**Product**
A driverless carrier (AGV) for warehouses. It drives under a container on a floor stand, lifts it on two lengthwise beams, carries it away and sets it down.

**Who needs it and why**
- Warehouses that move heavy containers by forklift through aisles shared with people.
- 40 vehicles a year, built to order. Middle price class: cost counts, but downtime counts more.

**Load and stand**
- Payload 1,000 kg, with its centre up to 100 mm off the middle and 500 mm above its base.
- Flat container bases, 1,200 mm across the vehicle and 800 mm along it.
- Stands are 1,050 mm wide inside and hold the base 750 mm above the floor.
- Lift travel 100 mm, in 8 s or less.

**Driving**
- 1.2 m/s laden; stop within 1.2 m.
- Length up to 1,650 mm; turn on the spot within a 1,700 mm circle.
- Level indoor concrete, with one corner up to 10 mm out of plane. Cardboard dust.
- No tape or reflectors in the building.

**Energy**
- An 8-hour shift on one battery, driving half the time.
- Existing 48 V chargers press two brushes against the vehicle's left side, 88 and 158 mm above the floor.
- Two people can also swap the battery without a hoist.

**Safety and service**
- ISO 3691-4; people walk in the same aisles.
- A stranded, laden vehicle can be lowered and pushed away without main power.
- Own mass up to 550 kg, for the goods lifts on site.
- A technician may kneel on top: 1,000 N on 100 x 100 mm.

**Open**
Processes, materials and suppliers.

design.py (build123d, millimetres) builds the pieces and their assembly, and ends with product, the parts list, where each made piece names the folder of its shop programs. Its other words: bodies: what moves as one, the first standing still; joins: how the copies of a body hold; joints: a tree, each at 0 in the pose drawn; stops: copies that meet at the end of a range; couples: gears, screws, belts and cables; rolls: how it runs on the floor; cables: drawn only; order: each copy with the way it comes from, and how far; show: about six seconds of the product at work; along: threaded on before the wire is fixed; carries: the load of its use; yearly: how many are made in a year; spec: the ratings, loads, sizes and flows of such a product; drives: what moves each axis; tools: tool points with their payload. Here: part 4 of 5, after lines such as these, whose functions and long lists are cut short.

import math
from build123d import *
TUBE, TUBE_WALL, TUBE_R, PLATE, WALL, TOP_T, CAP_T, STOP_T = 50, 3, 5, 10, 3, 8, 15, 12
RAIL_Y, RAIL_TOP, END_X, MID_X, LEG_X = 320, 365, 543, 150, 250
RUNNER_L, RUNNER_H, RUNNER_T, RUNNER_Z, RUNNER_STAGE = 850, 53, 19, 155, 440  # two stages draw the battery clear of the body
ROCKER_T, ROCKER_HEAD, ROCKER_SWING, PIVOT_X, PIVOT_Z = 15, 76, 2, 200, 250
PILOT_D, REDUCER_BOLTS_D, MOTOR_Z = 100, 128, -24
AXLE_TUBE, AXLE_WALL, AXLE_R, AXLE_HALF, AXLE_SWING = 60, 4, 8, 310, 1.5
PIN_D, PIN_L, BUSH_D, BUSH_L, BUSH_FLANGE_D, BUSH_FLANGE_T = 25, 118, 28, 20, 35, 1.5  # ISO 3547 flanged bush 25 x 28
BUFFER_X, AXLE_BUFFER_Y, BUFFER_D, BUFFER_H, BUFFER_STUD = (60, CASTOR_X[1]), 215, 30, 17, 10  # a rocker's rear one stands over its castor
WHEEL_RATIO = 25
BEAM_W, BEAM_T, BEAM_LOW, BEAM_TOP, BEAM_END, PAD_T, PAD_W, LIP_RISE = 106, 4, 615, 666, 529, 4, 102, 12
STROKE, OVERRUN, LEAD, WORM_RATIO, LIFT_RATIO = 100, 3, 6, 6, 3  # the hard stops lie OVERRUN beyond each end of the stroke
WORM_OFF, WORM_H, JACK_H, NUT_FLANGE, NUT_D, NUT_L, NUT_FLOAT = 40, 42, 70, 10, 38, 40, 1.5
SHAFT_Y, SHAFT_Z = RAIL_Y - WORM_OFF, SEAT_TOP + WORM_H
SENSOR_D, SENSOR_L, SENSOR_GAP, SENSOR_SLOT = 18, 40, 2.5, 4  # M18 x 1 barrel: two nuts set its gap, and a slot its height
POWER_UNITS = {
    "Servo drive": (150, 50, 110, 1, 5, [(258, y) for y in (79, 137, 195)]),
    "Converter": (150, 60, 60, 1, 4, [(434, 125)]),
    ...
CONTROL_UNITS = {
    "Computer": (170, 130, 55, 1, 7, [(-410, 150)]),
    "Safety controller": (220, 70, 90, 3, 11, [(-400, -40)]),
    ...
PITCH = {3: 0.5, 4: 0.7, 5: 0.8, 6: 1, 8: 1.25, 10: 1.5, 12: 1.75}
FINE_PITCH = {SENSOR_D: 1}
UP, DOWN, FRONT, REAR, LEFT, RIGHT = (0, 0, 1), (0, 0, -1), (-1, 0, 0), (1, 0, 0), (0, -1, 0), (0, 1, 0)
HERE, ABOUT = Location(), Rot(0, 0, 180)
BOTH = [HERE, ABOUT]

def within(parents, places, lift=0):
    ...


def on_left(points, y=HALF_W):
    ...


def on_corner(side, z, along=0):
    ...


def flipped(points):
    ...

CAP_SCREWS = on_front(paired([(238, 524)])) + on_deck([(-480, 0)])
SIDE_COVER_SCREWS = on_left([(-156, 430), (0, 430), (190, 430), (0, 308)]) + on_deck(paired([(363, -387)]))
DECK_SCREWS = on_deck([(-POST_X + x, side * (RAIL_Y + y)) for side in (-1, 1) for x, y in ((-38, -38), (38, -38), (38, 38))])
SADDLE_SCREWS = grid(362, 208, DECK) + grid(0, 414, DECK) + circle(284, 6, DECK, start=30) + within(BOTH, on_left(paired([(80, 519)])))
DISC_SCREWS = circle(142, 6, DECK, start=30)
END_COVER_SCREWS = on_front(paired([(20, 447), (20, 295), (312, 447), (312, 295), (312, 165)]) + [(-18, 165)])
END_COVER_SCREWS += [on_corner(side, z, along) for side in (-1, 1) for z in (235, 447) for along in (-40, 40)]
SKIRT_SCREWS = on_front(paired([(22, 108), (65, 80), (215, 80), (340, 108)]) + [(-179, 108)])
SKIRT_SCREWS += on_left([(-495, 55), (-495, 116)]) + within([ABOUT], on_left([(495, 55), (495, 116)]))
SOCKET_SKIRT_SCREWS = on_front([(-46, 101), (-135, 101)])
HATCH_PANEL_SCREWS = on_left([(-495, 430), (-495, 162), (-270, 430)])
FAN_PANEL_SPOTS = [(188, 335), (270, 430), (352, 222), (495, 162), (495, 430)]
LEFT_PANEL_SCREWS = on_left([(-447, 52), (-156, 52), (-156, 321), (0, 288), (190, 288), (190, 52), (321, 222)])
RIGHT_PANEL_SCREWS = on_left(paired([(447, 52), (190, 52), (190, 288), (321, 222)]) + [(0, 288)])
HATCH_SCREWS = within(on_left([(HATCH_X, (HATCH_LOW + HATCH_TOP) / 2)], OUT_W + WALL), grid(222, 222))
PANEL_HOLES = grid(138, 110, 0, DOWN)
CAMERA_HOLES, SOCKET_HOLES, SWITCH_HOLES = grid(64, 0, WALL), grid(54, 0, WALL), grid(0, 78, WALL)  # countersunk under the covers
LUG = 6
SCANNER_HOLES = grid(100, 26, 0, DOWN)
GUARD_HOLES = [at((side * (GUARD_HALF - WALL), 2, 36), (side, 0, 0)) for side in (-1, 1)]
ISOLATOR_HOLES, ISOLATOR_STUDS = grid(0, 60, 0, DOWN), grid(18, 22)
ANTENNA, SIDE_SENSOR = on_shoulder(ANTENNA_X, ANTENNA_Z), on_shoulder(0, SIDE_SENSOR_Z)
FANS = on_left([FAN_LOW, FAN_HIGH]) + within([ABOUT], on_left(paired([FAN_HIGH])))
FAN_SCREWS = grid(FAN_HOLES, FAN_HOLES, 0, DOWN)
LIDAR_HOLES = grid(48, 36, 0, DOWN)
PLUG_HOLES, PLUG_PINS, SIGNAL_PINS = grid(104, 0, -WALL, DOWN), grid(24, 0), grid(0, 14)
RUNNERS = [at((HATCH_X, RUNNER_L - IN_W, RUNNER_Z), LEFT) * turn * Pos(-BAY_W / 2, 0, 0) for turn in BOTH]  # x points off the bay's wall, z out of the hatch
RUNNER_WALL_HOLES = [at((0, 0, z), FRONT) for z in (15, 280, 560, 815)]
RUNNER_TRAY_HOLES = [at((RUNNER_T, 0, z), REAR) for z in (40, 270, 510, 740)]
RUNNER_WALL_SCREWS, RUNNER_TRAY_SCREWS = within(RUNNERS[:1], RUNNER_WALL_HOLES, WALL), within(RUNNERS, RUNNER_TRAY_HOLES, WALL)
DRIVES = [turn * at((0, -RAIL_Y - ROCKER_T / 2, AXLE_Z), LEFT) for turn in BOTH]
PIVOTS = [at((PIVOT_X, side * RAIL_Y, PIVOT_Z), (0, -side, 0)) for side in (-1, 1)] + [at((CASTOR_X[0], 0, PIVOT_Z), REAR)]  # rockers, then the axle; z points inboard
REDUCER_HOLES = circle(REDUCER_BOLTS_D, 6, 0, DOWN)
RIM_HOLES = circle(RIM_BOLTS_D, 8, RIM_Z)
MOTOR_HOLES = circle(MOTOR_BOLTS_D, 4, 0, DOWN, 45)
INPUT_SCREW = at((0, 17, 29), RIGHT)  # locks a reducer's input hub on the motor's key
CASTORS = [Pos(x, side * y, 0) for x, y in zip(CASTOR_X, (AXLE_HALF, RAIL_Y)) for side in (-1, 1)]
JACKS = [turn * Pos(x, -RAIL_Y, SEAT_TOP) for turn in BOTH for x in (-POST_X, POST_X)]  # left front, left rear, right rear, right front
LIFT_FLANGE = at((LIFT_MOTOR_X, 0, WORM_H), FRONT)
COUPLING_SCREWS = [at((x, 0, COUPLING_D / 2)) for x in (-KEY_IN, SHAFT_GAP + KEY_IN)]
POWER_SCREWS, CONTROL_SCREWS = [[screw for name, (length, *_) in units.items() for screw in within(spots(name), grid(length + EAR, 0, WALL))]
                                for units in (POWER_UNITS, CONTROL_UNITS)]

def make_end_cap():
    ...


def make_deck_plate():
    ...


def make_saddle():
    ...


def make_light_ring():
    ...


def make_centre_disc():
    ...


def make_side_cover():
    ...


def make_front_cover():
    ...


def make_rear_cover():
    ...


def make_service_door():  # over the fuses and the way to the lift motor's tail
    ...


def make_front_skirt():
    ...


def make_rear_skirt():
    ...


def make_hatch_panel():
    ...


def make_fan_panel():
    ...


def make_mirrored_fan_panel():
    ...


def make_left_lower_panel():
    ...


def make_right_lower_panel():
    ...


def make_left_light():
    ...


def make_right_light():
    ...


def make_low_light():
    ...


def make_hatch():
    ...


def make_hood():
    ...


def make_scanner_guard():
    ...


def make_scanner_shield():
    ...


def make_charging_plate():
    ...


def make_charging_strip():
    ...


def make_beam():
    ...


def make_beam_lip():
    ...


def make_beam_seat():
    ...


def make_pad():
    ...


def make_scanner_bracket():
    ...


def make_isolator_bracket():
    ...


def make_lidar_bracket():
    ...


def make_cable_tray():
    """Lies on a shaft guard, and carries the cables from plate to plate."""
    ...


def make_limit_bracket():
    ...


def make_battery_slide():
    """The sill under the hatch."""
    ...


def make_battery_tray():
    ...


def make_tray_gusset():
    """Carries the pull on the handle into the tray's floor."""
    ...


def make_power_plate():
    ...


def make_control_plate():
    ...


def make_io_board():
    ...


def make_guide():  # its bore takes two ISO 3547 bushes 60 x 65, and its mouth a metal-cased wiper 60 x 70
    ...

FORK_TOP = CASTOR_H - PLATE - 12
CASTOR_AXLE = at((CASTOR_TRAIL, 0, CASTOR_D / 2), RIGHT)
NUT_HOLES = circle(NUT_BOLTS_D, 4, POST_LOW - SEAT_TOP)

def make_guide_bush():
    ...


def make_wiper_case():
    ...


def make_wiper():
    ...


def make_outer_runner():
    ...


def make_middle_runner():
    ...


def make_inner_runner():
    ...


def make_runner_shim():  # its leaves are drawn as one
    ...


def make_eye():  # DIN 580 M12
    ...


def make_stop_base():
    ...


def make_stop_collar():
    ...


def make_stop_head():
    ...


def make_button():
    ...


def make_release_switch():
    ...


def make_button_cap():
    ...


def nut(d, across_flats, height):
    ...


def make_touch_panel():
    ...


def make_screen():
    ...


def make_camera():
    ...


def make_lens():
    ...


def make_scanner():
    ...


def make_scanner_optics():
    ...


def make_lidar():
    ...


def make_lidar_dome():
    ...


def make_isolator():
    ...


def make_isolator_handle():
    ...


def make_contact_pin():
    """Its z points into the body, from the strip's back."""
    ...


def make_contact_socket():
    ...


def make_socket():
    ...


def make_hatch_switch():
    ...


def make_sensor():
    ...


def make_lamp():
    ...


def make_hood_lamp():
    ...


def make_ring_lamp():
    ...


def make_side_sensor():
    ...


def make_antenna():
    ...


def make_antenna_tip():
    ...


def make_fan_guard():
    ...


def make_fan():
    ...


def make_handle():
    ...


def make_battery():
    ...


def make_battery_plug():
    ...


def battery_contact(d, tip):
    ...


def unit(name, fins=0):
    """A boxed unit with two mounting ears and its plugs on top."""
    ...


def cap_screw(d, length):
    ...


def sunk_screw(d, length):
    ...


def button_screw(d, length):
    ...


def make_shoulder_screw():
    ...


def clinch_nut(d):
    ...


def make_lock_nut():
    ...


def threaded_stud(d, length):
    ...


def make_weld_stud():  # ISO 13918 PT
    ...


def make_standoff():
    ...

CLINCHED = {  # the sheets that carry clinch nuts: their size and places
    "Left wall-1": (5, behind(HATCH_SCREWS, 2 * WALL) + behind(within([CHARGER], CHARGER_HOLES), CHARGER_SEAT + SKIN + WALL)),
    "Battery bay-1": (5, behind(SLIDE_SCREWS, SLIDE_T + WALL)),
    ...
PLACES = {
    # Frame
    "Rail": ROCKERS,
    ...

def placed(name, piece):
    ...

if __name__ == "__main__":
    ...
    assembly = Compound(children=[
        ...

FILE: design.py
        *placed("Guide", make_guide()),  # Guide
        *placed("Guide bush", make_guide_bush()),  # Guide bush
        *placed("Wiper case", make_wiper_case()),  # Wiper case
        *placed("Wiper", make_wiper()),  # Wiper
        *placed("Guide screw", sunk_screw(6, 20)),  # Guide screw
        *placed("Beam", make_beam()),  # Beam
        *placed("Beam lip", make_beam_lip()),  # Beam lip
        *placed("Beam seat", make_beam_seat()),  # Beam seat
        *placed("Beam screw", make_shoulder_screw()),  # Beam screw
        *placed("Pad", make_pad()),  # Pad
        *placed("Limit bracket", make_limit_bracket()),  # Limit bracket
        *placed("Limit switch", make_sensor()),  # Limit switch
        *placed("Sensor nut", nut(SENSOR_D, 24, 4)),  # Sensor nut
        *placed("Limit bracket screw", cap_screw(6, 12)),  # Limit bracket screw
        *placed("End cap", make_end_cap()),  # End cap
        *placed("Deck plate", make_deck_plate()),  # Deck plate
        *placed("Saddle", make_saddle()),  # Saddle
        *placed("Light ring", make_light_ring()),  # Light ring
        *placed("Centre disc", make_centre_disc()),  # Centre disc
        *placed("Side cover", make_side_cover()),  # Side cover
        *placed("Front cover", make_front_cover()),  # Front cover
        *placed("Rear cover", make_rear_cover()),  # Rear cover
        *placed("Service door", make_service_door()),  # Service door
        *placed("Door screw", button_screw(4, 10)),  # Door screw
        *placed("Door switch", make_sensor()),  # Door switch
        *placed("Front skirt", make_front_skirt()),  # Front skirt
        *placed("Rear skirt", make_rear_skirt()),  # Rear skirt
        *placed("Hatch panel", make_hatch_panel()),  # Hatch panel
        *placed("Fan panel", make_fan_panel()),  # Fan panel
        *placed("Mirrored fan panel", make_mirrored_fan_panel()),  # Mirrored fan panel
        *placed("Left lower panel", make_left_lower_panel()),  # Left lower panel
        *placed("Right lower panel", make_right_lower_panel()),  # Right lower panel
        *placed("Left light", make_left_light()),  # Left light
        *placed("Right light", make_right_light()),  # Right light
        *placed("Low light", make_low_light()),  # Low light
        *placed("White screw", sunk_screw(3, 6)),  # White screw
        *placed("Blue screw", sunk_screw(3, 6)),  # Blue screw
        *placed("Black screw", sunk_screw(3, 6)),  # Black screw
        *placed("Deck screw", sunk_screw(3, 6)),  # Deck screw
        *placed("Lifting eye", make_eye()),  # Lifting eye
        *placed("Hood", make_hood()),  # Hood
        *placed("Hood screw", button_screw(4, 10)),  # Hood screw
        *placed("Battery slide", make_battery_slide()),  # Battery slide
        *placed("Slide screw", sunk_screw(5, 16)),  # Slide screw
        *placed("Outer runner", make_outer_runner()),  # Outer runner
        *placed("Middle runner", make_middle_runner()),  # Middle runner
        *placed("Inner runner", make_inner_runner()),  # Inner runner
        *placed("Runner screw", button_screw(5, 8)),  # Runner screw
        *placed("Runner shim", make_runner_shim()),  # Runner shim
        *placed("Shim screw", button_screw(5, 12)),  # Shim screw
        *placed("Battery tray", make_battery_tray()),  # Battery tray
        *placed("Tray gusset", make_tray_gusset()),  # Tray gusset
        *placed("Battery", make_battery()),  # Battery
        *placed("Battery stud", threaded_stud(6, 16)),  # Battery stud
        *placed("Battery nut", make_lock_nut()),  # Battery nut
        *placed("Battery socket", make_battery_plug()),  # Battery socket
        *placed("Battery contact", battery_contact(8, 38)),  # Battery contact
        *placed("Battery signal contact", battery_contact(3, 34)),  # Battery signal contact
        *placed("Battery socket screw", sunk_screw(4, 10)),  # Battery socket screw
        *placed("Hatch", make_hatch()),  # Hatch
        *placed("Hatch screw", button_screw(5, 10)),  # Hatch screw
        *placed("Handle", make_handle()),  # Handle
        *placed("Handle screw", sunk_screw(5, 16)),  # Handle screw
        *placed("Hatch switch", make_hatch_switch()),  # Hatch switch
        *placed("Charging plate", make_charging_plate()),  # Charging plate
        *placed("Charging strip", make_charging_strip()),  # Charging strip
        *placed("Strip screw", sunk_screw(6, 25)),  # Strip screw
        *placed("Terminal screw", sunk_screw(6, 20)),  # Terminal screw
        *placed("Strip lock nut", make_lock_nut()),  # Strip lock nut
        *placed("Contact pin", make_contact_pin()),  # Contact pin
        *placed("Contact socket", make_contact_socket()),  # Contact socket
        *placed("Charging plate screw", cap_screw(5, 16)),  # Charging plate screw
        *placed("Charging socket", make_socket()),  # Charging socket
        *placed("Isolator bracket", make_isolator_bracket()),  # Isolator bracket
        *placed("Isolator", make_isolator()),  # Isolator
        *placed("Isolator handle", make_isolator_handle()),  # Isolator handle
        *placed("Isolator screw", cap_screw(5, 10)),  # Isolator screw
        *placed("Scanner bracket", make_scanner_bracket()),  # Scanner bracket
        *placed("Bracket screw", sunk_screw(4, 10)),  # Bracket screw
        *placed("Scanner", make_scanner()),  # Scanner
        *placed("Scanner optics", make_scanner_optics()),  # Scanner optics
        *placed("Scanner screw", cap_screw(5, 10)),  # Scanner screw
        *placed("Scanner guard", make_scanner_guard()),  # Scanner guard
        *placed("Guard screw", button_screw(5, 10)),  # Guard screw
        *placed("Scanner shield", make_scanner_shield()),  # Scanner shield
        *placed("Shield screw", sunk_screw(4, 12)),  # Shield screw
        *placed("Lidar bracket", make_lidar_bracket()),  # Lidar bracket
        *placed("Lidar bracket screw", sunk_screw(5, 16)),  # Lidar bracket screw
        *placed("Lidar", make_lidar()),  # Lidar
        *placed("Lidar dome", make_lidar_dome()),  # Lidar dome
        *placed("Lidar screw", cap_screw(3, 8)),  # Lidar screw
        *placed("Camera", make_camera()),  # Camera
        *placed("Camera lens", make_lens()),  # Camera lens
        *placed("Fitting screw", sunk_screw(3, 8)),  # Fitting screw
        *placed("Side sensor", make_side_sensor()),  # Side sensor
        *placed("Side sensor nut", nut(12, 17, 4)),  # Side sensor nut
        *placed("Antenna", make_antenna()),  # Antenna
        *placed("Antenna tip", make_antenna_tip()),  # Antenna tip
        *placed("Antenna nut", nut(8, 11, 3)),  # Antenna nut
        *placed("Stop base", make_stop_base()),  # Stop base
        *placed("Stop collar", make_stop_collar()),  # Stop collar
        *placed("Stop head", make_stop_head()),  # Stop head
        *placed("Button", make_button()),  # Button
        *placed("Green cap", make_button_cap()),  # Green cap
        *placed("Red cap", make_button_cap()),  # Red cap
        *placed("Blue cap", make_button_cap()),  # Blue cap
        *placed("Release switch", make_release_switch()),  # Release switch
        *placed("Panel nut", nut(22, 27, 5)),  # Panel nut
        *placed("Touch panel", make_touch_panel()),  # Touch panel
        *placed("Screen", make_screen()),  # Screen
        *placed("Touch panel screw", cap_screw(3, 6)),  # Touch panel screw
        *placed("Lamp", make_lamp()),  # Lamp
        *placed("Hood lamp", make_hood_lamp()),  # Hood lamp
        *placed("Ring lamp", make_ring_lamp()),  # Ring lamp
        *placed("Fan guard", make_fan_guard()),  # Fan guard
        *placed("Fan", make_fan()),  # Fan
        *placed("Fan screw", cap_screw(4, 12)),  # Fan screw
        *placed("Small clinch nut", clinch_nut(4)),  # Small clinch nut
        *placed("Large clinch nut", clinch_nut(5)),  # Large clinch nut
        *placed("Power plate", make_power_plate()),  # Power plate
        *placed("Control plate", make_control_plate()),  # Control plate
        *placed("Cable tray", make_cable_tray()),  # Cable tray
        *placed("Cable tray screw", button_screw(5, 8)),  # Cable tray screw
        *placed("Weld stud", make_weld_stud()),  # Weld stud
        *placed("Plate nut", make_lock_nut()),  # Plate nut
        *placed("Servo drive", unit("Servo drive", 12)),  # Servo drive
        *placed("Converter", unit("Converter", 10)),  # Converter
        *placed("Brake chopper", unit("Brake chopper", 10)),  # Brake chopper
        *placed("Brake release unit", unit("Brake release unit")),  # Brake release unit
        *placed("Charge diode", unit("Charge diode", 6)),  # Charge diode
        *placed("Precharge unit", unit("Precharge unit")),  # Precharge unit
        *placed("Voltage relay", unit("Voltage relay")),  # Voltage relay
        *placed("Contactor", unit("Contactor")),  # Contactor
        *placed("Fuse holder", unit("Fuse holder")),  # Fuse holder
        *placed("Charge fuse", unit("Charge fuse")),  # Charge fuse
        *placed("Control fuse", unit("Control fuse")),  # Control fuse
        *placed("Power block", unit("Power block")),  # Power block
        *placed("Computer", unit("Computer", 14)),  # Computer
        *placed("Safety controller", unit("Safety controller")),  # Safety controller
        *placed("Ethernet switch", unit("Ethernet switch")),  # Ethernet switch
        *placed("Wireless client", unit("Wireless client")),  # Wireless client
        *placed("Remote receiver", unit("Remote receiver")),  # Remote receiver
        *placed("Terminal strip", unit("Terminal strip")),  # Terminal strip
        *placed("Sounder", unit("Sounder")),  # Sounder
        *placed("Unit screw", cap_screw(4, 8)),  # Unit screw
        *placed("Standoff", make_standoff()),  # Standoff
        *placed("IO board", make_io_board()),  # IO board
        *placed("Board screw", cap_screw(3, 6)),  # Board screw
    ])

# ---------------------------------------------------------------- pieces

S235, S355, DC01, DX51D = "mild steel S235", "structural steel S355", "steel DC01", "galvanised steel DX51D"
C45, SHAFT_STEEL, ACETAL = "steel C45", "hardened shaft steel", "acetal (POM)"
WHITE, BLUE, BLACK, YELLOW, GREY = "#f4f4f4 paint", "#3684e4 paint", "#323234 paint", "#f0d030 paint", "#8a8d90 paint"
ZINC, AMBER, BLACK_PLASTIC, RED_PLASTIC = "zinc steel", "#f0c832 plastic", "#2a2a2c plastic", "#cc1a1a plastic"
HUB_REDUCER = "planetary hub reducer 25:1, 160 Nm peak, with taper bearings for 600 kg and lip seal"
WHEEL_MOTOR = "servo motor 48 V 750 W, 2.4 Nm, 3000 rpm, with 3 Nm brake, 2500 line encoder and safety encoder"
LIFT_MOTOR = "servo motor 48 V 1000 W, 3.2 Nm, 3000 rpm, with 4 Nm brake and multi-turn encoder"
LIFT_GEARBOX = "bevel reducer 3:1 with through shaft, for an 80 servo flange"
BEVEL_BOX = "bevel gearbox 1:1 with through shaft, right-hand (crown gear on the right, seen from the input with the foot down)"
MIRRORED_BEVEL_BOX = "bevel gearbox 1:1 with through shaft, left-hand (crown gear on the left, seen from the input with the foot down)"
JACK = "screw jack 10 kN: worm gearbox 6:1 with thrust bearings, self-locking lead screw Tr30x6 with stop ring, self-aligning bronze nut in a steel flange 100 with four M8 on 80"
CASTOR = "twin-wheel swivel castor 100 x 30, trail 50, height 140, polyurethane, 500 kg"
WIPER = "metal-cased wiper 60 x 70 x 5/7, NBR"
RUNNER = "telescopic runner 850 x 53 x 19, travel 880, with end stops and lock-out, 120 kg a pair"
ISOLATOR_NAME = "two-pole pull-out battery isolator switch 48 V 160 A"
SENSOR_NAME = "inductive safety sensor 24 V, M18 x 1 x 40, flush, on within 4 and off beyond 7"
LIMIT_NAME = "inductive safety sensor with inverted outputs 24 V, M18 x 1 x 40, flush, off within 4 and on beyond 7"
CONNECTOR = "floating drawer connector 160 A, two poles and two CAN contacts"
SCANNER_NAME = "safety laser scanner 275 degrees, 24 V 7 W, PL d"
LIDAR_NAME = "3D lidar 360 degrees, 24 V 7 W, PoE"
CAMERA_NAME = "USB camera 5 V 2 W"
ANTENNA_NAME = "swivel antenna 2.4 GHz with bulkhead connector"
STOP_NAME = "emergency stop switch 22 mm, two break contacts 24 V"
BUTTON_NAME = "push button switch 22 mm 24 V"
PANEL_NAME = "touch display unit 5 inch, 24 V 5 W, PoE"


def made(folder, material, finish):
    return {"folder": folder, "material": material, "finish": finish}


def bought(name, grams, finish, threads=()):
    return {"bought": name, "grams": grams, "finish": finish, **({"threads": list(threads)} if threads else {})}


def xyz(place):
    return [round(v, 3) for v in place.position]


def way_of(place):
    return [round(v, 6) for v in place.z_axis.direction]


def tapped(places, d, depth):
    return [{"male": False, "d": d, "pitch": PITCH[d], "from": xyz(p), "to": xyz(p * Pos(0, 0, -depth))} for p in places]


def inserts(screws, d):
    """The threads in the lugs of a fitting behind a wall."""
    return tapped(within(screws, [HERE], -WALL), d, LUG)


def stud(d, z0, z1, pitch=None):
    return {"male": True, "d": d, "pitch": pitch or PITCH[d], "from": [0, 0, z0], "to": [0, 0, z1]}


def bore(d, height, pitch):
    return {**stud(d, 0, height, pitch), "male": False}


PIECES = {
    # Frame
    "Rail": made("rail", S355, BLACK),
    "Cross tube": made("cross_tube", S355, BLACK),
    "Upper leg": made("upper_leg", S355, BLACK),
    "Leg cap": made("leg_cap", S355, BLACK),
    "Lower leg": made("lower_leg", S355, BLACK),
    "Castor seat": made("castor_seat", S355, BLACK),
    "Stop plate": made("stop_plate", S355, BLACK),
    "Axle plate": made("axle_plate", S355, BLACK),
    "Cheek": made("cheek", S355, BLACK),
    "Jack seat": made("jack_seat", S355, BLACK),
    "Bridge": made("bridge", S355, BLACK),
    "Battery bay": made("battery_bay", S235, BLACK),
    "Bay wall": made("bay_wall", S235, BLACK),
    "Spine": made("spine", S235, BLACK),
    "Left wall": made("left_wall", S235, BLACK),
    "Right wall": made("right_wall", S235, BLACK),
    "End wall": made("end_wall", S235, BLACK),
    "Pan tab": made("pan_tab", S235, BLACK),
    "Floor pan": made("floor_pan", DX51D, ZINC),
    "Pan screw": {"bought": "ISO7380 M4x8"},
    "Top plate": made("top_plate", S355, GREY),
    "Top plate screw": {"bought": "ISO10642 M6x20"},
    # Running gear
    "Rocker": made("rocker", S355, BLACK),
    "Rocker boss": made("rocker_boss", C45, "blackened steel"),
    "Boss screw": {"bought": "ISO4762 M8x25"},
    "Swing axle": made("swing_axle", S355, BLACK),
    "Axle boss": made("axle_boss", S355, BLACK),
    "Pivot bush": bought("self-lubricating PTFE-lined flanged plain bush 25 x 28 x 21.5, ISO 3547", 24, "steel"),
    "Shim ring": bought("shim ring DIN 988 25 x 35 x 1", 4, "steel"),
    "Pivot pin": made("pivot_pin", SHAFT_STEEL, "blackened steel"),
    "Pin screw": {"bought": "ISO4762 M6x25"},
    "Buffer": bought("rubber buffer 30 x 17 with M8 stud", 35, "black rubber", [stud(8, 0, BUFFER_STUD)]),
    "Hub reducer": bought(HUB_REDUCER, 3200, "blackened steel", tapped(REDUCER_HOLES, 8, 12) + tapped(within([Pos(0, 0, MOTOR_Z)], MOTOR_HOLES), 6, 14)),
    "Wheel hub": bought(HUB_REDUCER, 3100, "blackened steel", tapped(RIM_HOLES, 8, 12)),
    "Hub reducer input": bought(HUB_REDUCER, 400, "steel", tapped([INPUT_SCREW], 5, 4.7)),
    "Reducer bolt": {"bought": "ISO4762 M8x25"},
    "Wheel motor": bought(WHEEL_MOTOR, 2900, BLACK),
    "Wheel motor rotor": bought(WHEEL_MOTOR, 750, "steel"),
    "Motor bolt": {"bought": "ISO4762 M6x20"},
    "Input screw": {"bought": "ISO4026 M5x5"},
    "Rim": made("rim", C45, "blackened steel"),
    "Tyre": bought("polyurethane tyre band 200 x 65 on 170, 93 Shore A", 680, "#e8661a plastic"),
    "Rim bolt": {"bought": "ISO4762 M8x65"},
    "Castor plate": bought(CASTOR, 1500, ZINC),
    "Castor fork": bought(CASTOR, 900, ZINC),
    "Castor wheel": bought(CASTOR, 700, "#b8281e plastic"),
    "Castor bolt": {"bought": "ISO4762 M10x20"},
    # Lift
    "Lift reducer": bought(LIFT_GEARBOX, 3100, GREY, tapped(within([LIFT_FLANGE], MOTOR_HOLES), 6, 14)),
    "Lift reducer input": bought(LIFT_GEARBOX, 240, "steel", tapped([INPUT_SCREW], 5, 4.7)),
    "Lift reducer output": bought(LIFT_GEARBOX, 400, "steel"),
    "Lift motor": bought(LIFT_MOTOR, 3300, BLACK),
    "Lift motor rotor": bought(LIFT_MOTOR, 950, "steel"),
    "Bevel box": bought(BEVEL_BOX, 2400, GREY),
    "Bevel input": bought(BEVEL_BOX, 220, "steel"),
    "Bevel output": bought(BEVEL_BOX, 340, "steel"),
    "Mirrored bevel box": bought(MIRRORED_BEVEL_BOX, 2400, GREY),
    "Mirrored bevel input": bought(MIRRORED_BEVEL_BOX, 220, "steel"),
    "Mirrored bevel output": bought(MIRRORED_BEVEL_BOX, 340, "steel"),
    "Gearbox bolt": {"bought": "ISO4762 M8x20"},
    "Side shaft": made("side_shaft", C45, "blackened steel"),
    "Cross shaft": made("cross_shaft", C45, "blackened steel"),
    "Key": bought("parallel key DIN 6885 A 5 x 5 x 22", 4, "steel"),
    "Coupling": bought("jaw coupling size 19, 17 Nm, keyed bores 16", 190, "aluminium", tapped(COUPLING_SCREWS, 5, 9.7)),
    "Coupling screw": {"bought": "ISO4026 M5x10"},
    "Shaft guard": made("shaft_guard", S235, ZINC),
    "Shaft guard screw": {"bought": "ISO4762 M5x10"},
    "Jack": bought(JACK, 3200, "#3b3f78 paint"),
    "Jack worm": bought(JACK, 300, "steel"),
    "Jack screw": bought(JACK, 1500, "steel"),
    "Jack nut": bought(JACK, 700, "bronze", tapped(NUT_HOLES, 8, NUT_FLANGE)),
    "Jack bolt": {"bought": "ISO4762 M10x20"},
    "Post": made("post", C45, "chrome"),
    "Post keeper": made("post_keeper", S355, ZINC),
    "Keeper screw": {"bought": "ISO10642 M8x20"},
    "Guide": made("guide", C45, ZINC),
    "Guide bush": bought("self-lubricating PTFE-lined plain bush 60 x 65 x 30, ISO 3547", 110, "steel"),
    "Wiper case": bought(WIPER, 13, "steel"),
    "Wiper": {**bought(WIPER, 5, "black rubber"), "material": "rubber NBR"},
    "Guide screw": {"bought": "ISO10642 M6x20"},
    "Beam": made("beam", S355, BLACK),
    "Beam lip": made("beam_lip", S235, BLACK),
    "Beam seat": made("beam_seat", S355, BLACK),
    "Beam screw": bought("low-head socket shoulder screw 8 x 12, M6 x 10, class 10.9", 10, "blackened steel", [stud(6, 0, -10)]),
    "Pad": made("pad", "rubber NBR", "#cf2a2a rubber"),
    "Limit bracket": made("limit_bracket", S235, ZINC),
    "Limit switch": bought(LIMIT_NAME, 45, "#e07818 plastic", [stud(SENSOR_D, 0, -SENSOR_L, FINE_PITCH[SENSOR_D])]),
    "Sensor nut": bought("panel nut M18 x 1", 8, "brass", [bore(SENSOR_D, 4, FINE_PITCH[SENSOR_D])]),
    "Limit bracket screw": {"bought": "ISO4762 M6x12"},
    # Skin
    "End cap": made("end_cap", DC01, WHITE),
    "Deck plate": made("deck_plate", DC01, WHITE),
    "Saddle": made("saddle", DC01, BLACK),
    "Light ring": made("light_ring", "acrylic", AMBER),
    "Centre disc": made("centre_disc", DC01, BLACK),
    "Side cover": made("side_cover", DC01, WHITE),
    "Front cover": made("front_cover", DC01, BLUE),
    "Rear cover": made("rear_cover", DC01, BLUE),
    "Service door": made("service_door", DC01, BLUE),
    "Door screw": {"bought": "ISO7380 M4x10", "finish": ZINC},
    "Door switch": bought(SENSOR_NAME, 45, "#e07818 plastic", [stud(SENSOR_D, 0, -SENSOR_L, FINE_PITCH[SENSOR_D])]),
    "Front skirt": made("front_skirt", DC01, BLACK),
    "Rear skirt": made("rear_skirt", DC01, BLACK),
    "Hatch panel": made("hatch_panel", DC01, BLUE),
    "Fan panel": made("fan_panel", DC01, BLUE),
    "Mirrored fan panel": made("mirrored_fan_panel", DC01, BLUE),
    "Left lower panel": made("left_lower_panel", DC01, BLACK),
    "Right lower panel": made("right_lower_panel", DC01, BLACK),
    "Left light": made("left_light", "acrylic", AMBER),
    "Right light": made("right_light", "acrylic", AMBER),
    "Low light": made("low_light", "acrylic", AMBER),
    "White screw": {"bought": "ISO10642 M3x6", "finish": WHITE},
    "Blue screw": {"bought": "ISO10642 M3x6", "finish": BLUE},
    "Black screw": {"bought": "ISO10642 M3x6", "finish": "blackened steel"},
    "Deck screw": {"bought": "ISO10642 M3x6", "finish": ZINC},
    "Lifting eye": bought("eye bolt DIN 580 M12", 180, ZINC, [stud(12, 0, -20.5)]),
    "Hood": made("hood", S235, YELLOW),
    "Hood screw": {"bought": "ISO7380 M4x10", "finish": YELLOW},
    # Battery and charging
    "Battery slide": made("battery_slide", ACETAL, "#4a4a4c plastic"),
    "Slide screw": {"bought": "ISO10642 M5x16"},
    "Outer runner": bought(RUNNER, 1400, ZINC, tapped(RUNNER_WALL_HOLES, 5, 6)),
    "Middle runner": bought(RUNNER, 1400, ZINC),
    "Inner runner": bought(RUNNER, 750, ZINC, tapped(RUNNER_TRAY_HOLES, 5, 6)),
    "Runner screw": {"bought": "ISO7380 M5x8"},
    "Runner shim": bought("slotted shim pack 30 x 44, leaves of 0.1 to 1, 3 thick as a rule", 27, "stainless steel"),
    "Shim screw": {"bought": "ISO7380 M5x12"},
    "Battery tray": made("battery_tray", S235, ZINC),
    "Tray gusset": made("tray_gusset", S235, ZINC),
    "Battery": bought("LiFePO4 battery 48 V 100 Ah (15 cells, charged to 54 V) with two grips, fuse, BMS protection and thermistor", 43000, GREY),
    "Battery stud": {"bought": "STUD M6x16"},
    "Battery nut": {"bought": "ISO7040 M6"},
    "Battery socket": bought(CONNECTOR, 290, BLACK_PLASTIC, inserts(PLUG_HOLES, 4)),
    "Battery contact": bought(CONNECTOR, 14, "copper"),
    "Battery signal contact": bought(CONNECTOR, 2, "copper"),
    "Battery socket screw": {"bought": "ISO10642 M4x10"},
    "Hatch": made("hatch", S235, "#d40d12 paint"),
    "Hatch screw": {"bought": "ISO7380 M5x10", "finish": ZINC},
    "Handle": bought("recessed polyamide handle 124 x 84", 90, BLACK_PLASTIC),
    "Handle screw": {"bought": "ISO10642 M5x16", "finish": ZINC},

    "Hatch switch": bought("inductive safety switch 24 V that senses the steel hatch", 70, "#dcdcdc plastic", inserts(SWITCH_HOLES, 3)),
    "Charging plate": made("charging_plate", ACETAL, "#dedede plastic"),
    "Charging strip": made("charging_strip", "copper", "copper"),
    "Strip screw": {"bought": "ISO10642 M6x25", "finish": ZINC},
    "Terminal screw": {"bought": "ISO10642 M6x20", "finish": ZINC},
    "Strip lock nut": {"bought": "ISO7040 M6"},
    "Contact pin": bought("copper contact pin 10 mm, 100 A, with M6 thread", 22, "copper", [bore(6, 13, 1)]),
    "Contact socket": bought("insulated floating panel socket for a 10 mm pin, 100 A", 45, BLACK_PLASTIC, inserts(SOCKET_HOLES, 3)),
    "Charging plate screw": {"bought": "ISO4762 M5x16", "finish": ZINC},
    "Charging socket": bought("two-pole charging socket 50 A with pilot contacts", 45, RED_PLASTIC, inserts(SOCKET_HOLES, 3)),
    "Isolator bracket": made("isolator_bracket", S235, ZINC),
    "Isolator": bought(ISOLATOR_NAME, 280, BLACK_PLASTIC, tapped(ISOLATOR_HOLES, 5, 9)),
    "Isolator handle": bought(ISOLATOR_NAME, 30, RED_PLASTIC),
    "Isolator screw": {"bought": "ISO4762 M5x10"},
    # Sensors and controls in the skin
    "Scanner bracket": made("scanner_bracket", S235, ZINC),
    "Bracket screw": {"bought": "ISO10642 M4x10"},
    "Scanner": bought(SCANNER_NAME, 1000, YELLOW, tapped(SCANNER_HOLES + GUARD_HOLES, 5, 10)),
    "Scanner optics": bought(SCANNER_NAME, 150, BLACK_PLASTIC),
    "Scanner screw": {"bought": "ISO4762 M5x10"},
    "Scanner guard": made("scanner_guard", S235, YELLOW),
    "Guard screw": {"bought": "ISO7380 M5x10", "finish": ZINC},
    "Scanner shield": made("scanner_shield", S355, YELLOW),
    "Shield screw": {"bought": "ISO10642 M4x12", "finish": YELLOW},
    "Lidar bracket": made("lidar_bracket", S235, ZINC),
    "Lidar bracket screw": {"bought": "ISO10642 M5x16"},
    "Lidar": bought(LIDAR_NAME, 240, "aluminium", tapped(LIDAR_HOLES, 3, 7)),
    "Lidar dome": bought(LIDAR_NAME, 25, BLACK_PLASTIC),
    "Lidar screw": {"bought": "ISO4762 M3x8"},
    "Camera": bought(CAMERA_NAME, 90, BLACK_PLASTIC, inserts(CAMERA_HOLES, 3)),
    "Camera lens": bought(CAMERA_NAME, 5, "#46587e plastic"),
    "Fitting screw": {"bought": "ISO10642 M3x8"},
    "Side sensor": bought("safety radar sensor 24 V 2 W with M12 stem", 70, BLACK_PLASTIC, [stud(12, 0, -16, 1)]),
    "Side sensor nut": bought("panel nut M12 x 1", 4, "brass", [bore(12, 4, 1)]),
    "Antenna": bought(ANTENNA_NAME, 16, BLACK_PLASTIC, [{**stud(8, 0, 0, 0.75), "from": xyz(ANTENNA), "to": xyz(ANTENNA * Pos(0, 0, -12))}]),
    "Antenna tip": bought(ANTENNA_NAME, 1, "white plastic"),
    "Antenna nut": bought("panel nut M8 x 0.75", 1, "brass", [bore(8, 3, 0.75)]),
    "Stop base": bought(STOP_NAME, 55, "white plastic", [stud(22, 0, -14, 1)]),
    "Stop collar": bought(STOP_NAME, 15, "#f2cf2e plastic"),
    "Stop head": bought(STOP_NAME, 10, "#e5322d plastic"),
    "Button": bought(BUTTON_NAME, 40, "#dcdcdc plastic", [stud(22, 0, -14, 1)]),
    "Green cap": bought(BUTTON_NAME, 1, "#3f9a3c plastic"),
    "Red cap": bought(BUTTON_NAME, 1, "#e5322d plastic"),
    "Blue cap": bought(BUTTON_NAME, 1, "#3c4fa0 plastic"),
    "Release switch": bought("key selector switch 22 mm 24 V, wheels - off - lift, spring return from wheels, with two forced-break contacts", 60, "aluminium", [stud(22, 0, -14, 1)]),
    "Panel nut": bought("panel nut M22 x 1", 5, BLACK_PLASTIC, [bore(22, 5, 1)]),
    "Touch panel": bought(PANEL_NAME, 420, "#dcdcdc plastic", tapped(PANEL_HOLES, 3, 4.8)),
    "Screen": bought(PANEL_NAME, 40, "#434f8c plastic"),
    "Touch panel screw": {"bought": "ISO4762 M3x6"},
    "Lamp": bought("self-adhesive amber LED module 24 V 1 W", 12, "white plastic"),
    "Hood lamp": bought("self-adhesive LED bar 24 V 1 W", 20, "#b8c018 plastic"),
    "Ring lamp": bought("self-adhesive amber LED ring 24 V 3 W", 70, "white plastic"),
    "Fan guard": bought("filter guard for an 80 fan, with M4 inserts", 25, BLACK_PLASTIC, tapped(FAN_SCREWS, 4, 6.8)),
    "Fan": bought("fan 80 x 25 with finger guard, 24 V 2 W", 85, BLACK_PLASTIC),
    "Fan screw": {"bought": "ISO4762 M4x12"},
    "Small clinch nut": {"bought": "CLINCH M4"},
    "Large clinch nut": {"bought": "CLINCH M5"},
    # Electrical plates
    "Power plate": made("power_plate", S235, ZINC),
    "Control plate": made("control_plate", S235, ZINC),
    "Cable tray": made("cable_tray", DX51D, ZINC),
    "Cable tray screw": {"bought": "ISO7380 M5x8"},
    "Weld stud": {**bought("weld stud ISO 13918 M6 x 16", 4, "steel", [stud(6, 1, 16)]), "material": S235},
    "Plate nut": {"bought": "ISO7040 M6"},
    "Servo drive": bought("servo drive 48 V, 25 A, 70 A peak, with brake output and release input, SS1, STO and CANopen", 900, BLACK),
    "Converter": bought("DC/DC converter 48 V to 24 V 240 W", 650, "aluminium"),
    "Brake chopper": bought("brake chopper 56 V 50 A with resistor 1.2 ohm, 3 kJ a stop, with a fault contact for its thermal cut-out (120 C) and short-circuit monitor", 720, "aluminium"),
    "Brake release unit": bought("brake release unit with separate outputs for wheels and lift, two interlock inputs and its own NiMH backup supply 24 V 2 Ah", 800, GREY),
    "Charge diode": bought("blocking diode module 60 A 100 V with two inputs (ideal diode)", 260, "aluminium"),
    "Precharge unit": bought("precharge unit 48 V: relay with 24 V coil and resistor 22 ohm 50 W", 220, "aluminium"),
    "Voltage relay": bought("voltage monitoring relay 12 to 60 V", 110, "grey plastic"),
    "Contactor": bought("contactor 48 V 150 A with two mirror contacts, coil 24 V 4 W with diode", 430, BLACK_PLASTIC),
    "Fuse holder": bought("fuse holder with fuse 100 A 58 V", 140, BLACK_PLASTIC),
    "Charge fuse": bought("fuse holder with fuse 50 A 58 V", 140, BLACK_PLASTIC),
    "Control fuse": bought("fuse holder with fuse 10 A 58 V", 40, BLACK_PLASTIC),
    "Power block": bought("two-pole distribution block 160 A with three fuses 30 A and one 20 A, 58 V", 280, "grey plastic"),
    "Computer": bought("fanless vehicle computer 24 V 35 W with CAN and RS-485", 1500, "aluminium"),
    "Safety controller": bought("safety controller 24 V 8 W, PL d, with speed monitor and CANopen", 1000, "#f2cf2e plastic"),
    "Ethernet switch": bought("Ethernet switch 24 V 5 W with PoE", 450, GREY),
    "Wireless client": bought("WLAN client 24 V 4 W, PoE", 200, GREY),
    "Remote receiver": bought("radio remote receiver 24 V 1 W", 120, BLACK_PLASTIC),
    "Terminal strip": bought("fused terminal strip 24 V 10 A", 150, "grey plastic"),
    "Sounder": bought("sounder 24 V 1 W", 60, RED_PLASTIC),
    "Unit screw": {"bought": "ISO4762 M4x8"},
    "Standoff": {"bought": "STANDOFF M3x12"},
    "IO board": made("io_board", "FR4", "green"),
    "Board screw": {"bought": "ISO4762 M3x6"},
}


def every(*names):
    return [f"{name}-{k + 1}" for name in names for k in range(len(PLACES[name]))]


def share(k, among, *names):
    """The copies that belong to the k-th of so many like groups, counted from 0."""
    return [copy for name in names for n in [len(PLACES[name]) // among] for copy in every(name)[k * n:(k + 1) * n]]


def those(name, places):
    """The copies of a piece that stand at these places."""
    return [copy for copy, p in zip(every(name), PLACES[name]) if any((p.position - q.position).length < 0.01 for q in places)]


def nuts_of(sheet):
    size, places = CLINCHED[sheet]
    return those({4: "Small clinch nut", 5: "Large clinch nut"}[size], places)


def place_of(copy):
    name, _, number = copy.rpartition("-")
    return PLACES[name][int(number) - 1]


# ---------------------------------------------------------------- bodies, joints and joins

SIDES, HANDS = (("left", 0, LEFT), ("right", 1, RIGHT)), ("Bevel", "Mirrored bevel")
BODIES, JOINTS, COUPLES, STOPS_AT = {"frame": every("Rail")}, [], [], []


def joint(name, copies, on, point, axis, kind="hinge", **more):
    BODIES[name] = copies
    JOINTS.append({"name": name, "type": kind, "on": on, "moves": name, "at": list(point), "axis": list(axis), **more})


def geared(follows, drive, ratio, *between):
    COUPLES.append({"follows": follows, "drive": drive, "ratio": ratio, "between": list(between), "unit": True})


for side, k, out in SIDES:
    n = k + 1
    # The floor swings a rocker, and the weight on its wheel and its castor holds it there
    joint(f"{side} rocker", share(k, 2, "Rocker", "Rocker boss", "Boss screw", "Hub reducer", "Reducer bolt", "Wheel motor")
          + share(k, 3, "Pivot bush", "Motor bolt") + share(k + 2, 4, "Castor seat", "Castor plate", "Castor bolt"), "frame", xyz(PIVOTS[k]), RIGHT,
          range=[-ROCKER_SWING, ROCKER_SWING], holds_by="load")
    STOPS_AT += [{"joint": f"{side} rocker", "at": swing * ROCKER_SWING, "between": [f"Rocker-{n}", buffer]} for swing, buffer in zip((1, -1), share(k, 3, "Buffer"))]
    joint(f"{side} wheel", share(k, 2, "Wheel hub", "Rim", "Tyre", "Rim bolt"), f"{side} rocker", xyz(DRIVES[k]), RIGHT)
    joint(f"{side} rotor", share(k, 2, "Wheel motor rotor", "Hub reducer input") + share(k, 3, "Input screw"), f"{side} rocker", xyz(DRIVES[k]), RIGHT)
    geared(f"{side} rotor", f"{side} wheel", WHEEL_RATIO, f"Hub reducer input-{n}", f"Wheel hub-{n}")
    joint(("lift", "right beam")[k], share(k, 2, "Beam", "Beam lip", "Beam seat", "Beam screw", "Pad", "Post", "Post keeper", "Keeper screw", "Jack nut"),
          "frame", (0, out[1] * RAIL_Y, BEAM_TOP), UP, "slide", range=[-OVERRUN, STROKE + OVERRUN])
    STOPS_AT += [{"joint": ("lift", "right beam")[k], "at": end, "between": [f"Jack nut-{2 * n}", f"{stop}-{2 * n}"]}
                 for end, stop in ((-OVERRUN, "Jack"), (STROKE + OVERRUN, "Jack screw"))]
    joint(f"{side} shaft", share(k, 2, "Side shaft", "Jack worm") + every(f"{HANDS[k]} output") + share(k, 3, "Coupling", "Key", "Coupling screw"),
          "frame", (0, out[1] * SHAFT_Y, SHAFT_Z), (-out[1], 0, 0))
joint("swing axle", every("Swing axle", "Axle boss", "Lower leg") + share(2, 3, "Pivot bush") + share(0, 2, "Castor seat", "Castor plate", "Castor bolt"),
      "frame", xyz(PIVOTS[2]), REAR, range=[-AXLE_SWING, AXLE_SWING], holds_by="load")
STOPS_AT += [{"joint": "swing axle", "at": swing * AXLE_SWING, "between": ["Swing axle-1", buffer]} for swing, buffer in zip((-1, 1), share(2, 3, "Buffer"))]
CASTOR_WHEELS = []
for k, (corner, on) in enumerate((("front left", "swing axle"), ("front right", "swing axle"), ("rear left", "left rocker"), ("rear right", "right rocker"))):
    joint(f"{corner} swivel", share(k, 4, "Castor fork"), on, xyz(CASTORS[k] * Pos(0, 0, FORK_TOP)), UP)
    for j, wheel in enumerate(share(k, 4, "Castor wheel")):
        joint(f"{corner} castor {j + 1}", [wheel], f"{corner} swivel", xyz(place_of(wheel) * CASTOR_AXLE), RIGHT)
        CASTOR_WHEELS.append([f"{corner} castor {j + 1}", wheel])
    joint(f"screw {k + 1}", share(k, 4, "Jack screw"), "frame", xyz(JACKS[k]), UP)
joint("cross shaft", every("Cross shaft", "Bevel input", "Mirrored bevel input", "Lift reducer output") + share(2, 3, "Coupling", "Key", "Coupling screw"), "frame", (0, 0, SHAFT_Z), RIGHT)
joint("lift rotor", every("Lift motor rotor", "Lift reducer input") + share(2, 3, "Input screw"), "frame", (0, 0, SHAFT_Z), REAR)
# One motor, three gearboxes and four jacks keep both beams level: a turn of the shafts lifts 1 mm
geared("screw 1", "lift", -360 / LEAD, "Jack screw-1", "Jack nut-1")
geared("left shaft", "screw 1", WORM_RATIO, "Jack worm-1", "Jack screw-1")
geared("screw 2", "left shaft", 1 / WORM_RATIO, "Jack screw-2", "Jack worm-2")
geared("cross shaft", "left shaft", 1, "Bevel input-1", "Bevel output-1")
geared("lift rotor", "cross shaft", LIFT_RATIO, "Lift reducer input-1", "Lift reducer output-1")
geared("right shaft", "cross shaft", 1, "Mirrored bevel output-1", "Mirrored bevel input-1")
geared("screw 3", "right shaft", 1 / WORM_RATIO, "Jack screw-3", "Jack worm-3")
geared("screw 4", "right shaft", 1 / WORM_RATIO, "Jack screw-4", "Jack worm-4")
geared("right beam", "screw 3", -LEAD / 360, "Jack nut-3", "Jack screw-3")
# With its four screws undone, the hatch draws the battery out on the runners and parts the connector
DRAWER = every("Inner runner", "Battery tray", "Tray gusset", "Battery", "Battery stud", "Battery nut", "Hatch", "Handle", "Handle screw")
UNDONE = {f"hatch screw {k + 1}": 8 * 360 for k in range(len(HATCH_SCREWS))}
joint("runners", every("Middle runner"), "frame", xyz(RUNNERS[0]), LEFT, "slide", range=[0, RUNNER_STAGE], after=UNDONE)
joint("drawer", DRAWER + nuts_of("Battery tray-1") + those("Runner screw", RUNNER_TRAY_SCREWS), "runners", xyz(RUNNERS[0]), LEFT, "slide", range=[0, RUNNER_STAGE], after=UNDONE)
STOPS_AT += [{"joint": stage, "at": end, "between": pair} for end in (0, RUNNER_STAGE)
             for stage, pair in (("runners", ["Middle runner-1", "Outer runner-1"]), ("drawer", ["Inner runner-1", "Middle runner-1"]))]
for (name, turns), screw in zip(UNDONE.items(), every("Hatch screw")):
    joint(name, [screw], "frame", xyz(place_of(screw)), LEFT, "screw", pitch=PITCH[5], range=[0, turns], comes_out=True)


def joined(how, firsts, seconds):
    """Each of the firsts to its share of the seconds."""
    return [[first, seconds[k * len(seconds) // len(firsts)], how] for k, first in enumerate(firsts)]


def crossed(how, firsts, seconds):
    return [[first, second, how] for first in firsts for second in seconds]


RAILS, WALLS, BEAM_COPIES = every("Rail"), every("Left wall", "Right wall"), every("Beam")
# Every screw of the running gear and the lift, set screws too, goes in with medium thread-locker; no join says so
JOINS = [
    # MIG fillet welds, stitched on the sheet; the studs are set with a stud gun
    *crossed("weld", every("Cross tube", "Bridge", "Bay wall", "End wall"), RAILS), *joined("weld", every("Bay wall"), ["Battery bay-1"]),
    *joined("weld", every("Jack seat"), RAILS), *joined("weld", every("Jack seat"), WALLS),
    *joined("weld", every("Upper leg")[:4], ["Cross tube-1", "Cross tube-4"]), *joined("weld", every("Upper leg")[4:], RAILS * 2),
    *joined("weld", every("Leg cap"), every("Upper leg")), *joined("weld", every("Stop plate", "Axle plate"), RAILS + ["Cross tube-1"]),
    *joined("weld", every("Cheek"), every("Stop plate", "Axle plate")), *crossed("weld", every("Axle boss", "Lower leg"), ["Swing axle-1"]),
    *joined("weld", every("Castor seat"), every("Lower leg", "Rocker")),
    *crossed("weld", ["Spine-1"], ["Battery bay-1", "End wall-2"]), *crossed("weld", WALLS, every("Bridge", "Battery bay", "End wall")),
    *joined("weld", every("Pan tab"), [*WALLS[:1] * 4, "End wall-1", "End wall-2", *WALLS[1:] * 4, "End wall-2", "End wall-1"]),
    *joined("weld", every("Tray gusset"), ["Battery tray-1"]), *joined("weld", every("Beam lip"), BEAM_COPIES), *joined("weld", every("Beam seat"), BEAM_COPIES),
    *joined("weld", every("Weld stud"), every("Cross tube")), *joined("rests", every("Post"), every("Jack nut")), *joined("rests", every("Beam seat"), every("Post")),
    *joined("press", every("Pivot bush"), every("Rocker boss", "Axle boss")),
    *joined("press", every("Guide bush"), every("Guide")), *joined("press", every("Wiper case"), every("Guide")), *crossed("press", every("Standoff"), ["Control plate-1"]),
    *crossed("press", every("Battery stud"), ["Battery tray-1"]), *[join for sheet in CLINCHED for join in crossed("press", nuts_of(sheet), [sheet])],
    *joined("glue", every("Tyre"), every("Rim")),  # a wheel maker casts the tyre onto the primed rim
    # Elastic polyurethane glue and foam tape
    *joined("glue", every("Pad"), BEAM_COPIES), *crossed("glue", every("Light ring", "Ring lamp"), ["Top plate-1"]), *joined("glue", every("Hood lamp"), every("Hood")),
    *[join for name in ("Left light", "Right light", "Low light", "Lamp") for join in joined("glue", every(name), every("End wall"))],
    *joined("glue", every("Left light"), WALLS), *joined("glue", every("Right light"), WALLS[::-1]),
]

# ---------------------------------------------------------------- order of assembly


def put(copies, way=None, travel=0, *then):
    """A step. then: further moves that lead out of the frame."""
    if way is None:
        return [{"put": copies}]
    unit_way = Vector(way).normalized()
    if then:
        return [{"put": copies, "path": [[round(v, 3) for v in unit_way * travel], *map(list, then)]}]
    return [{"put": copies, "from": [round(v, 6) for v in unit_way], "travel": travel}]


def fasten(copies, travel=30, *then):
    """Screws, nuts and panel devices, each along its own axis."""
    ways = {}
    for copy in copies:
        ways.setdefault(tuple(way_of(place_of(copy))), []).append(copy)
    return [step for way, some in ways.items() for step in put(some, way, travel, *then)]


def group(name, steps, way, travel, *then):
    return [{"group": name, "steps": steps}, *put([f"@{name}"], way, travel, *then)]


def nutted(sheet):
    return put([sheet]) + fasten(nuts_of(sheet), 10)


def cover_screws(turn, places):
    return fasten([copy for name in ("White screw", "Blue screw", "Black screw", "Deck screw") for copy in those(name, within([turn], places))])


def panel_device(parts, nut_copy):
    return put(parts, way_of(place_of(parts[0])), 60) + fasten([nut_copy], 50)


def stop_button(k):
    return panel_device(share(k, 5, "Stop base", "Stop collar", "Stop head"), f"Panel nut-{k + 1}")


def fan_set(k):
    out = Vector(way_of(FANS[k]))
    return put(share(k, 4, "Fan guard"), out, 20) + put(share(k, 4, "Fan"), -out, 20) + fasten(share(k, 4, "Fan screw"), 50)


def fitted_plate(plate, names, screws):
    return put([plate]) + put(every(*names), UP, 20) + fasten(those("Unit screw", screws))


def link(name, shaft, k, out, inner):
    """A link shaft with its keys and couplings, threaded on from the end that points out."""
    couplings, keys = share(k, 6, "Coupling"), share(k, 6, "Key")
    way_out = (out, 32, (0, 0, 70), (0, -place_of(shaft).position.Y / 3, 0), SKY)
    return put([couplings[inner]], *way_out) + group(name, put([shaft]) + put(keys, UP, 10), *way_out) + put([couplings[1 - inner]], *way_out)


def pinned(k):
    return put(share(k, 3, "Shim ring"), DOWN, 60) + fasten(share(k, 3, "Pivot pin"), PIN_L + 2) + fasten(share(k, 3, "Pin screw"))


def castor(k):
    return put(share(k, 4, "Castor plate", "Castor fork", "Castor wheel"), DOWN, 150) + fasten(share(k, 4, "Castor bolt"), 170)


SKY = (0, 0, 400)
# Frame, rockers, axle, beams and tray are welded in jigs and coated before any nut, bush or unit goes in; here the two are one list
ENDS = (("front", 0, FRONT), ("rear", 1, REAR))
ORDER = put(RAILS) + put(every("Cross tube"), UP, 60) + put(every("Jack seat", "Bridge"), UP, 20) + put(every("Upper leg"), UP, 20) + put(every("Leg cap"), UP, 20)
ORDER += put(every("Stop plate", "Axle plate"), DOWN, 20) + put(every("Cheek"), DOWN, 20)
ORDER += put(every("Bay wall"), DOWN, 200) + group("battery bay", nutted("Battery bay-1"), DOWN, 200) + put(["Spine-1"], DOWN, 60)
ORDER += group("left wall", nutted("Left wall-1"), LEFT, 20) + put(["Right wall-1"], RIGHT, 20)
ORDER += group("front wall", nutted("End wall-1"), FRONT, 90) + group("rear wall", nutted("End wall-2"), REAR, 90)
ORDER += put(every("Pan tab"), DOWN, 20) + put(every("Weld stud"), UP, 20) + put(every("Buffer"), DOWN, 30)
for side, k, out in SIDES:
    inward = -Vector(out)
    ORDER += group(f"{side} rocker", [
        *put(share(k, 2, "Rocker")), *put(share(k + 2, 4, "Castor seat"), DOWN, 130),
        *put(share(k, 2, "Rocker boss"), inward, 60), *fasten(share(k, 2, "Boss screw"), 60), *fasten(share(k, 3, "Pivot bush")),
        *put(share(k, 2, "Hub reducer", "Wheel hub", "Hub reducer input"), out, 50), *fasten(share(k, 2, "Reducer bolt"), 50),
        *put(share(k, 2, "Wheel motor", "Wheel motor rotor"), inward, 70), *fasten(share(k, 3, "Motor bolt"), 190), *fasten(share(k, 3, "Input screw"), 90),
        *group(f"{side} wheel", put(share(k, 2, "Rim")) + put(share(k, 2, "Tyre"), out, 70), out, 80), *fasten(share(k, 2, "Rim bolt"), 80),
        *castor(k + 2)], DOWN, 320) + pinned(k)
ORDER += group("isolator", nutted("Isolator bracket-1") + put(every("Isolator", "Isolator handle"), FRONT, 70) + fasten(every("Isolator screw")), REAR, 19.5, SKY)
ORDER += fasten(every("Bracket screw")[8:])
for end, k, out in ENDS:
    inward = -Vector(out)
    ORDER += group(f"{end} scanner bracket", nutted(f"Scanner bracket-{k + 1}"), inward, 20) + fasten(every("Bracket screw")[4 * k:4 * k + 4])
    ORDER += group(f"{end} scanner", put(share(k, 2, "Scanner", "Scanner optics")) + put(share(k, 2, "Scanner guard"), UP, 60) + fasten(share(k, 2, "Guard screw")), out, 50)
    ORDER += fasten(share(k, 2, "Scanner screw")) + put(share(k, 2, "Camera", "Camera lens"), inward, 20, SKY) + fasten(share(k, 6, "Fitting screw"))
    ORDER += [step for lamp in share(k, 2, "Lamp") for step in put([lamp], -Vector(way_of(place_of(lamp))), 8)]
ORDER += put(["Charging socket-1"], REAR, 45, (0, 0, -200)) + put(["Hatch switch-1"], RIGHT, 20, SKY) + put(every("Contact socket"), RIGHT, 40, (0, 0, -200))
ORDER += fasten(every("Fitting screw")[4:]) + put(["Door switch-1"], REAR, 50) + fasten(every("Sensor nut")[4:], 45)
ORDER += group("swing axle", [*put(["Swing axle-1"]), *put(["Axle boss-1"], REAR, 80), *put(every("Lower leg"), DOWN, 20), *put(every("Castor seat")[:2], DOWN, 20),
                              *fasten(share(2, 3, "Pivot bush")), *castor(0), *castor(1)], DOWN, 320) + pinned(2)
ORDER += put(every("Battery socket", "Battery contact", "Battery signal contact"), LEFT, 920) + fasten(every("Battery socket screw"))
ORDER += put(["Battery slide-1"], LEFT, 80) + fasten(every("Slide screw"))
RUNNER_STEPS = [step for k in (0, 1) for step in put(share(k, 2, "Outer runner", "Middle runner", "Inner runner"), (2 * k - 1, 0, 0), 20)]
ORDER += group("battery drawer", [*put(["Battery tray-1"]), *put(every("Tray gusset"), UP, 240), *fasten(nuts_of("Battery tray-1"), 10), *put(every("Battery stud"), DOWN, 20),
                                  *RUNNER_STEPS, *fasten(those("Runner screw", RUNNER_TRAY_SCREWS), 20), *put(["Battery-1"], UP, 250), *fasten(every("Battery nut")),
                                  *put(["Hatch-1"], LEFT, 20), *put(["Handle-1"], LEFT, 40), *fasten(every("Handle screw"))], LEFT, 900)
# The front runner is screwed flat to its wall. The rear one is shimmed at each screw until the drawer runs free, with 0.3 left over the runners' thickness
ORDER += fasten(those("Runner screw", RUNNER_WALL_SCREWS), 20) + put(every("Runner shim"), UP, 60) + fasten(every("Shim screw"), 20) + fasten(every("Hatch screw"))
ORDER += group("lift drive", [*put(every("Lift reducer", "Lift reducer input", "Lift reducer output")), *put(every("Lift motor", "Lift motor rotor"), REAR, 70),
                              *fasten(share(2, 3, "Motor bolt"), 210), *fasten(share(2, 3, "Input screw"), 60)], UP, 240) + fasten(share(0, 3, "Gearbox bolt"))
for side, k, out in SIDES:
    ORDER += link(f"{side} cross shaft", f"Cross shaft-{k + 1}", 4 + k, out, 1)
    ORDER += put(every(*[f"{HANDS[k]} {part}" for part in ("box", "input", "output")]), out, 32, SKY) + fasten(share(k + 1, 3, "Gearbox bolt"))
    for j in (2 * k, 2 * k + 1):
        toward = (math.copysign(1, JACKS[j].position.X), 0, 0)
        ORDER += link(f"side shaft {j + 1}", f"Side shaft-{j + 1}", j, toward, 1 - j % 2)
        ORDER += put(share(j, 4, "Jack", "Jack worm", "Jack screw", "Jack nut"), toward, 32, SKY) + fasten(share(j, 4, "Jack bolt"))
ORDER += fasten(every("Coupling screw")) + put(every("Post"), UP, 200)
ORDER += [step for _, k, out in SIDES for step in put(share(k, 2, "Post keeper"), -Vector(out), 55, SKY)] + fasten(every("Keeper screw"))
ORDER += group("power plate", fitted_plate("Power plate-1", POWER_UNITS, POWER_SCREWS), UP, 300) + fasten(every("Plate nut")[4:])
for side, k, _ in SIDES:
    ORDER += group(f"{side} shaft guard", nutted(f"Shaft guard-{k + 1}"), UP, 100) + fasten(share(k, 2, "Shaft guard screw"))
ORDER += group("limit switches", put(["Limit bracket-1"]) + put(every("Limit switch"), RIGHT, 50) + fasten(every("Sensor nut")[:4]), LEFT, 8, SKY)
ORDER += fasten(every("Limit bracket screw"))
ORDER += group("control plate", [*put(["Control plate-1"]), *put(every("Standoff"), DOWN, 20), *fitted_plate("Control plate-1", CONTROL_UNITS, CONTROL_SCREWS)[1:],
                                 *put(["IO board-1"], UP, 100), *fasten(every("Board screw"))], UP, 300)
ORDER += put(every("Cable tray"), UP, 160) + fasten(every("Plate nut")[:4] + every("Cable tray screw"))
TOP_STEPS = put(["Top plate-1"]) + put(["Ring lamp-1"], DOWN, 10)
for k in range(4):
    lower, upper = share(k, 4, "Guide bush")
    fill = put([lower], DOWN, 40) + put([upper], UP, 40) + put(share(k, 4, "Wiper case", "Wiper"), UP, 20)
    TOP_STEPS += group(f"guide {k + 1}", put(share(k, 4, "Guide")) + fill, DOWN, 100)
for end, k, out in ENDS:
    TOP_STEPS += group(f"{end} lidar", nutted(f"Lidar bracket-{k + 1}") + put(share(k, 2, "Lidar", "Lidar dome"), UP, 60) + fasten(share(k, 2, "Lidar screw")), DOWN, 70)
# The guides are lowered over the posts, whose chamfers and floating feet let them find their places
ORDER += group("top plate", TOP_STEPS + fasten(every("Guide screw", "Lidar bracket screw")), UP, 130) + fasten(every("Top plate screw"))
ORDER += put(every("Deck plate", "Centre disc"), UP, 70) + put(["Light ring-1"], UP, 70) + cover_screws(HERE, within(BOTH, DECK_SCREWS) + DISC_SCREWS)
for (side, k, out), turn in zip(SIDES, BOTH):
    ORDER += put(share(k, 2, "Side cover"), out, 90) + cover_screws(turn, SIDE_COVER_SCREWS)
SADDLE_STEPS = put(["Saddle-1"])
for k, turn in enumerate(BOTH):
    SADDLE_STEPS += panel_device(share(k, 2, "Side sensor"), f"Side sensor nut-{k + 1}")
    SADDLE_STEPS += put(share(k, 2, "Antenna", "Antenna tip"), way_of(turn * ANTENNA), 30) + fasten(share(k, 2, "Antenna nut"))
ORDER += group("saddle", SADDLE_STEPS, UP, 150)
ORDER += cover_screws(HERE, SADDLE_SCREWS)
for (end, k, out), turn, name in zip(ENDS, BOTH, ("Front", "Rear")):
    ORDER += group(f"{end} cap", put(share(k, 2, "End cap")) + stop_button(2 * k) + stop_button(2 * k + 1), UP, 160) + cover_screws(turn, CAP_SCREWS)
    if end == "front":
        buttons = [step for j, cap in enumerate(("Green", "Red", "Blue")) for step in panel_device([f"Button-{j + 1}", f"{cap} cap-1"], f"Panel nut-{j + 6}")]
        ORDER += group("front cover", put(["Front cover-1"]) + put(every("Touch panel", "Screen"), FRONT, 50) + fasten(every("Touch panel screw"), 50) + stop_button(4) + buttons, out, 220)
    else:
        ORDER += group("rear cover", put(["Rear cover-1"]) + panel_device(["Release switch-1"], "Panel nut-9"), out, 220)
    ORDER += cover_screws(turn, END_COVER_SCREWS) + put([f"{name} skirt-1"], out, 270) + cover_screws(turn, SKIRT_SCREWS)
    ORDER += put(share(k, 2, "Scanner shield"), out, 90) + fasten(share(k, 2, "Shield screw"), 90)
ORDER += cover_screws(HERE, SOCKET_SKIRT_SCREWS) + put(["Service door-1"], REAR, 100) + fasten(every("Door screw"))
for (side, k, out), turn in zip(SIDES, BOTH):
    ORDER += group(f"{side} fan panel", put(share(k, 2, "Fan panel")) + fan_set(k + 1), out, 50) + cover_screws(turn, on_left(FAN_PANEL_SPOTS))
ORDER += group("mirrored fan panel", put(["Mirrored fan panel-1"]) + fan_set(3), RIGHT, 50) + cover_screws(ABOUT, on_left(flipped(FAN_PANEL_SPOTS)))
ORDER += group("left lower panel", put(["Left lower panel-1"]) + fan_set(0), LEFT, 50) + cover_screws(HERE, LEFT_PANEL_SCREWS)
ORDER += put(["Right lower panel-1"], RIGHT, 30) + cover_screws(ABOUT, RIGHT_PANEL_SCREWS) + put(["Hatch panel-1"], LEFT, 30) + cover_screws(HERE, HATCH_PANEL_SCREWS)
ORDER += [step for light, side in (("Left light", -1), ("Right light", 1), ("Low light", 1)) for copy, turn in zip(every(light), BOTH)
          for step in put([copy], way_of(turn * on_corner(side, 0)), 60)]
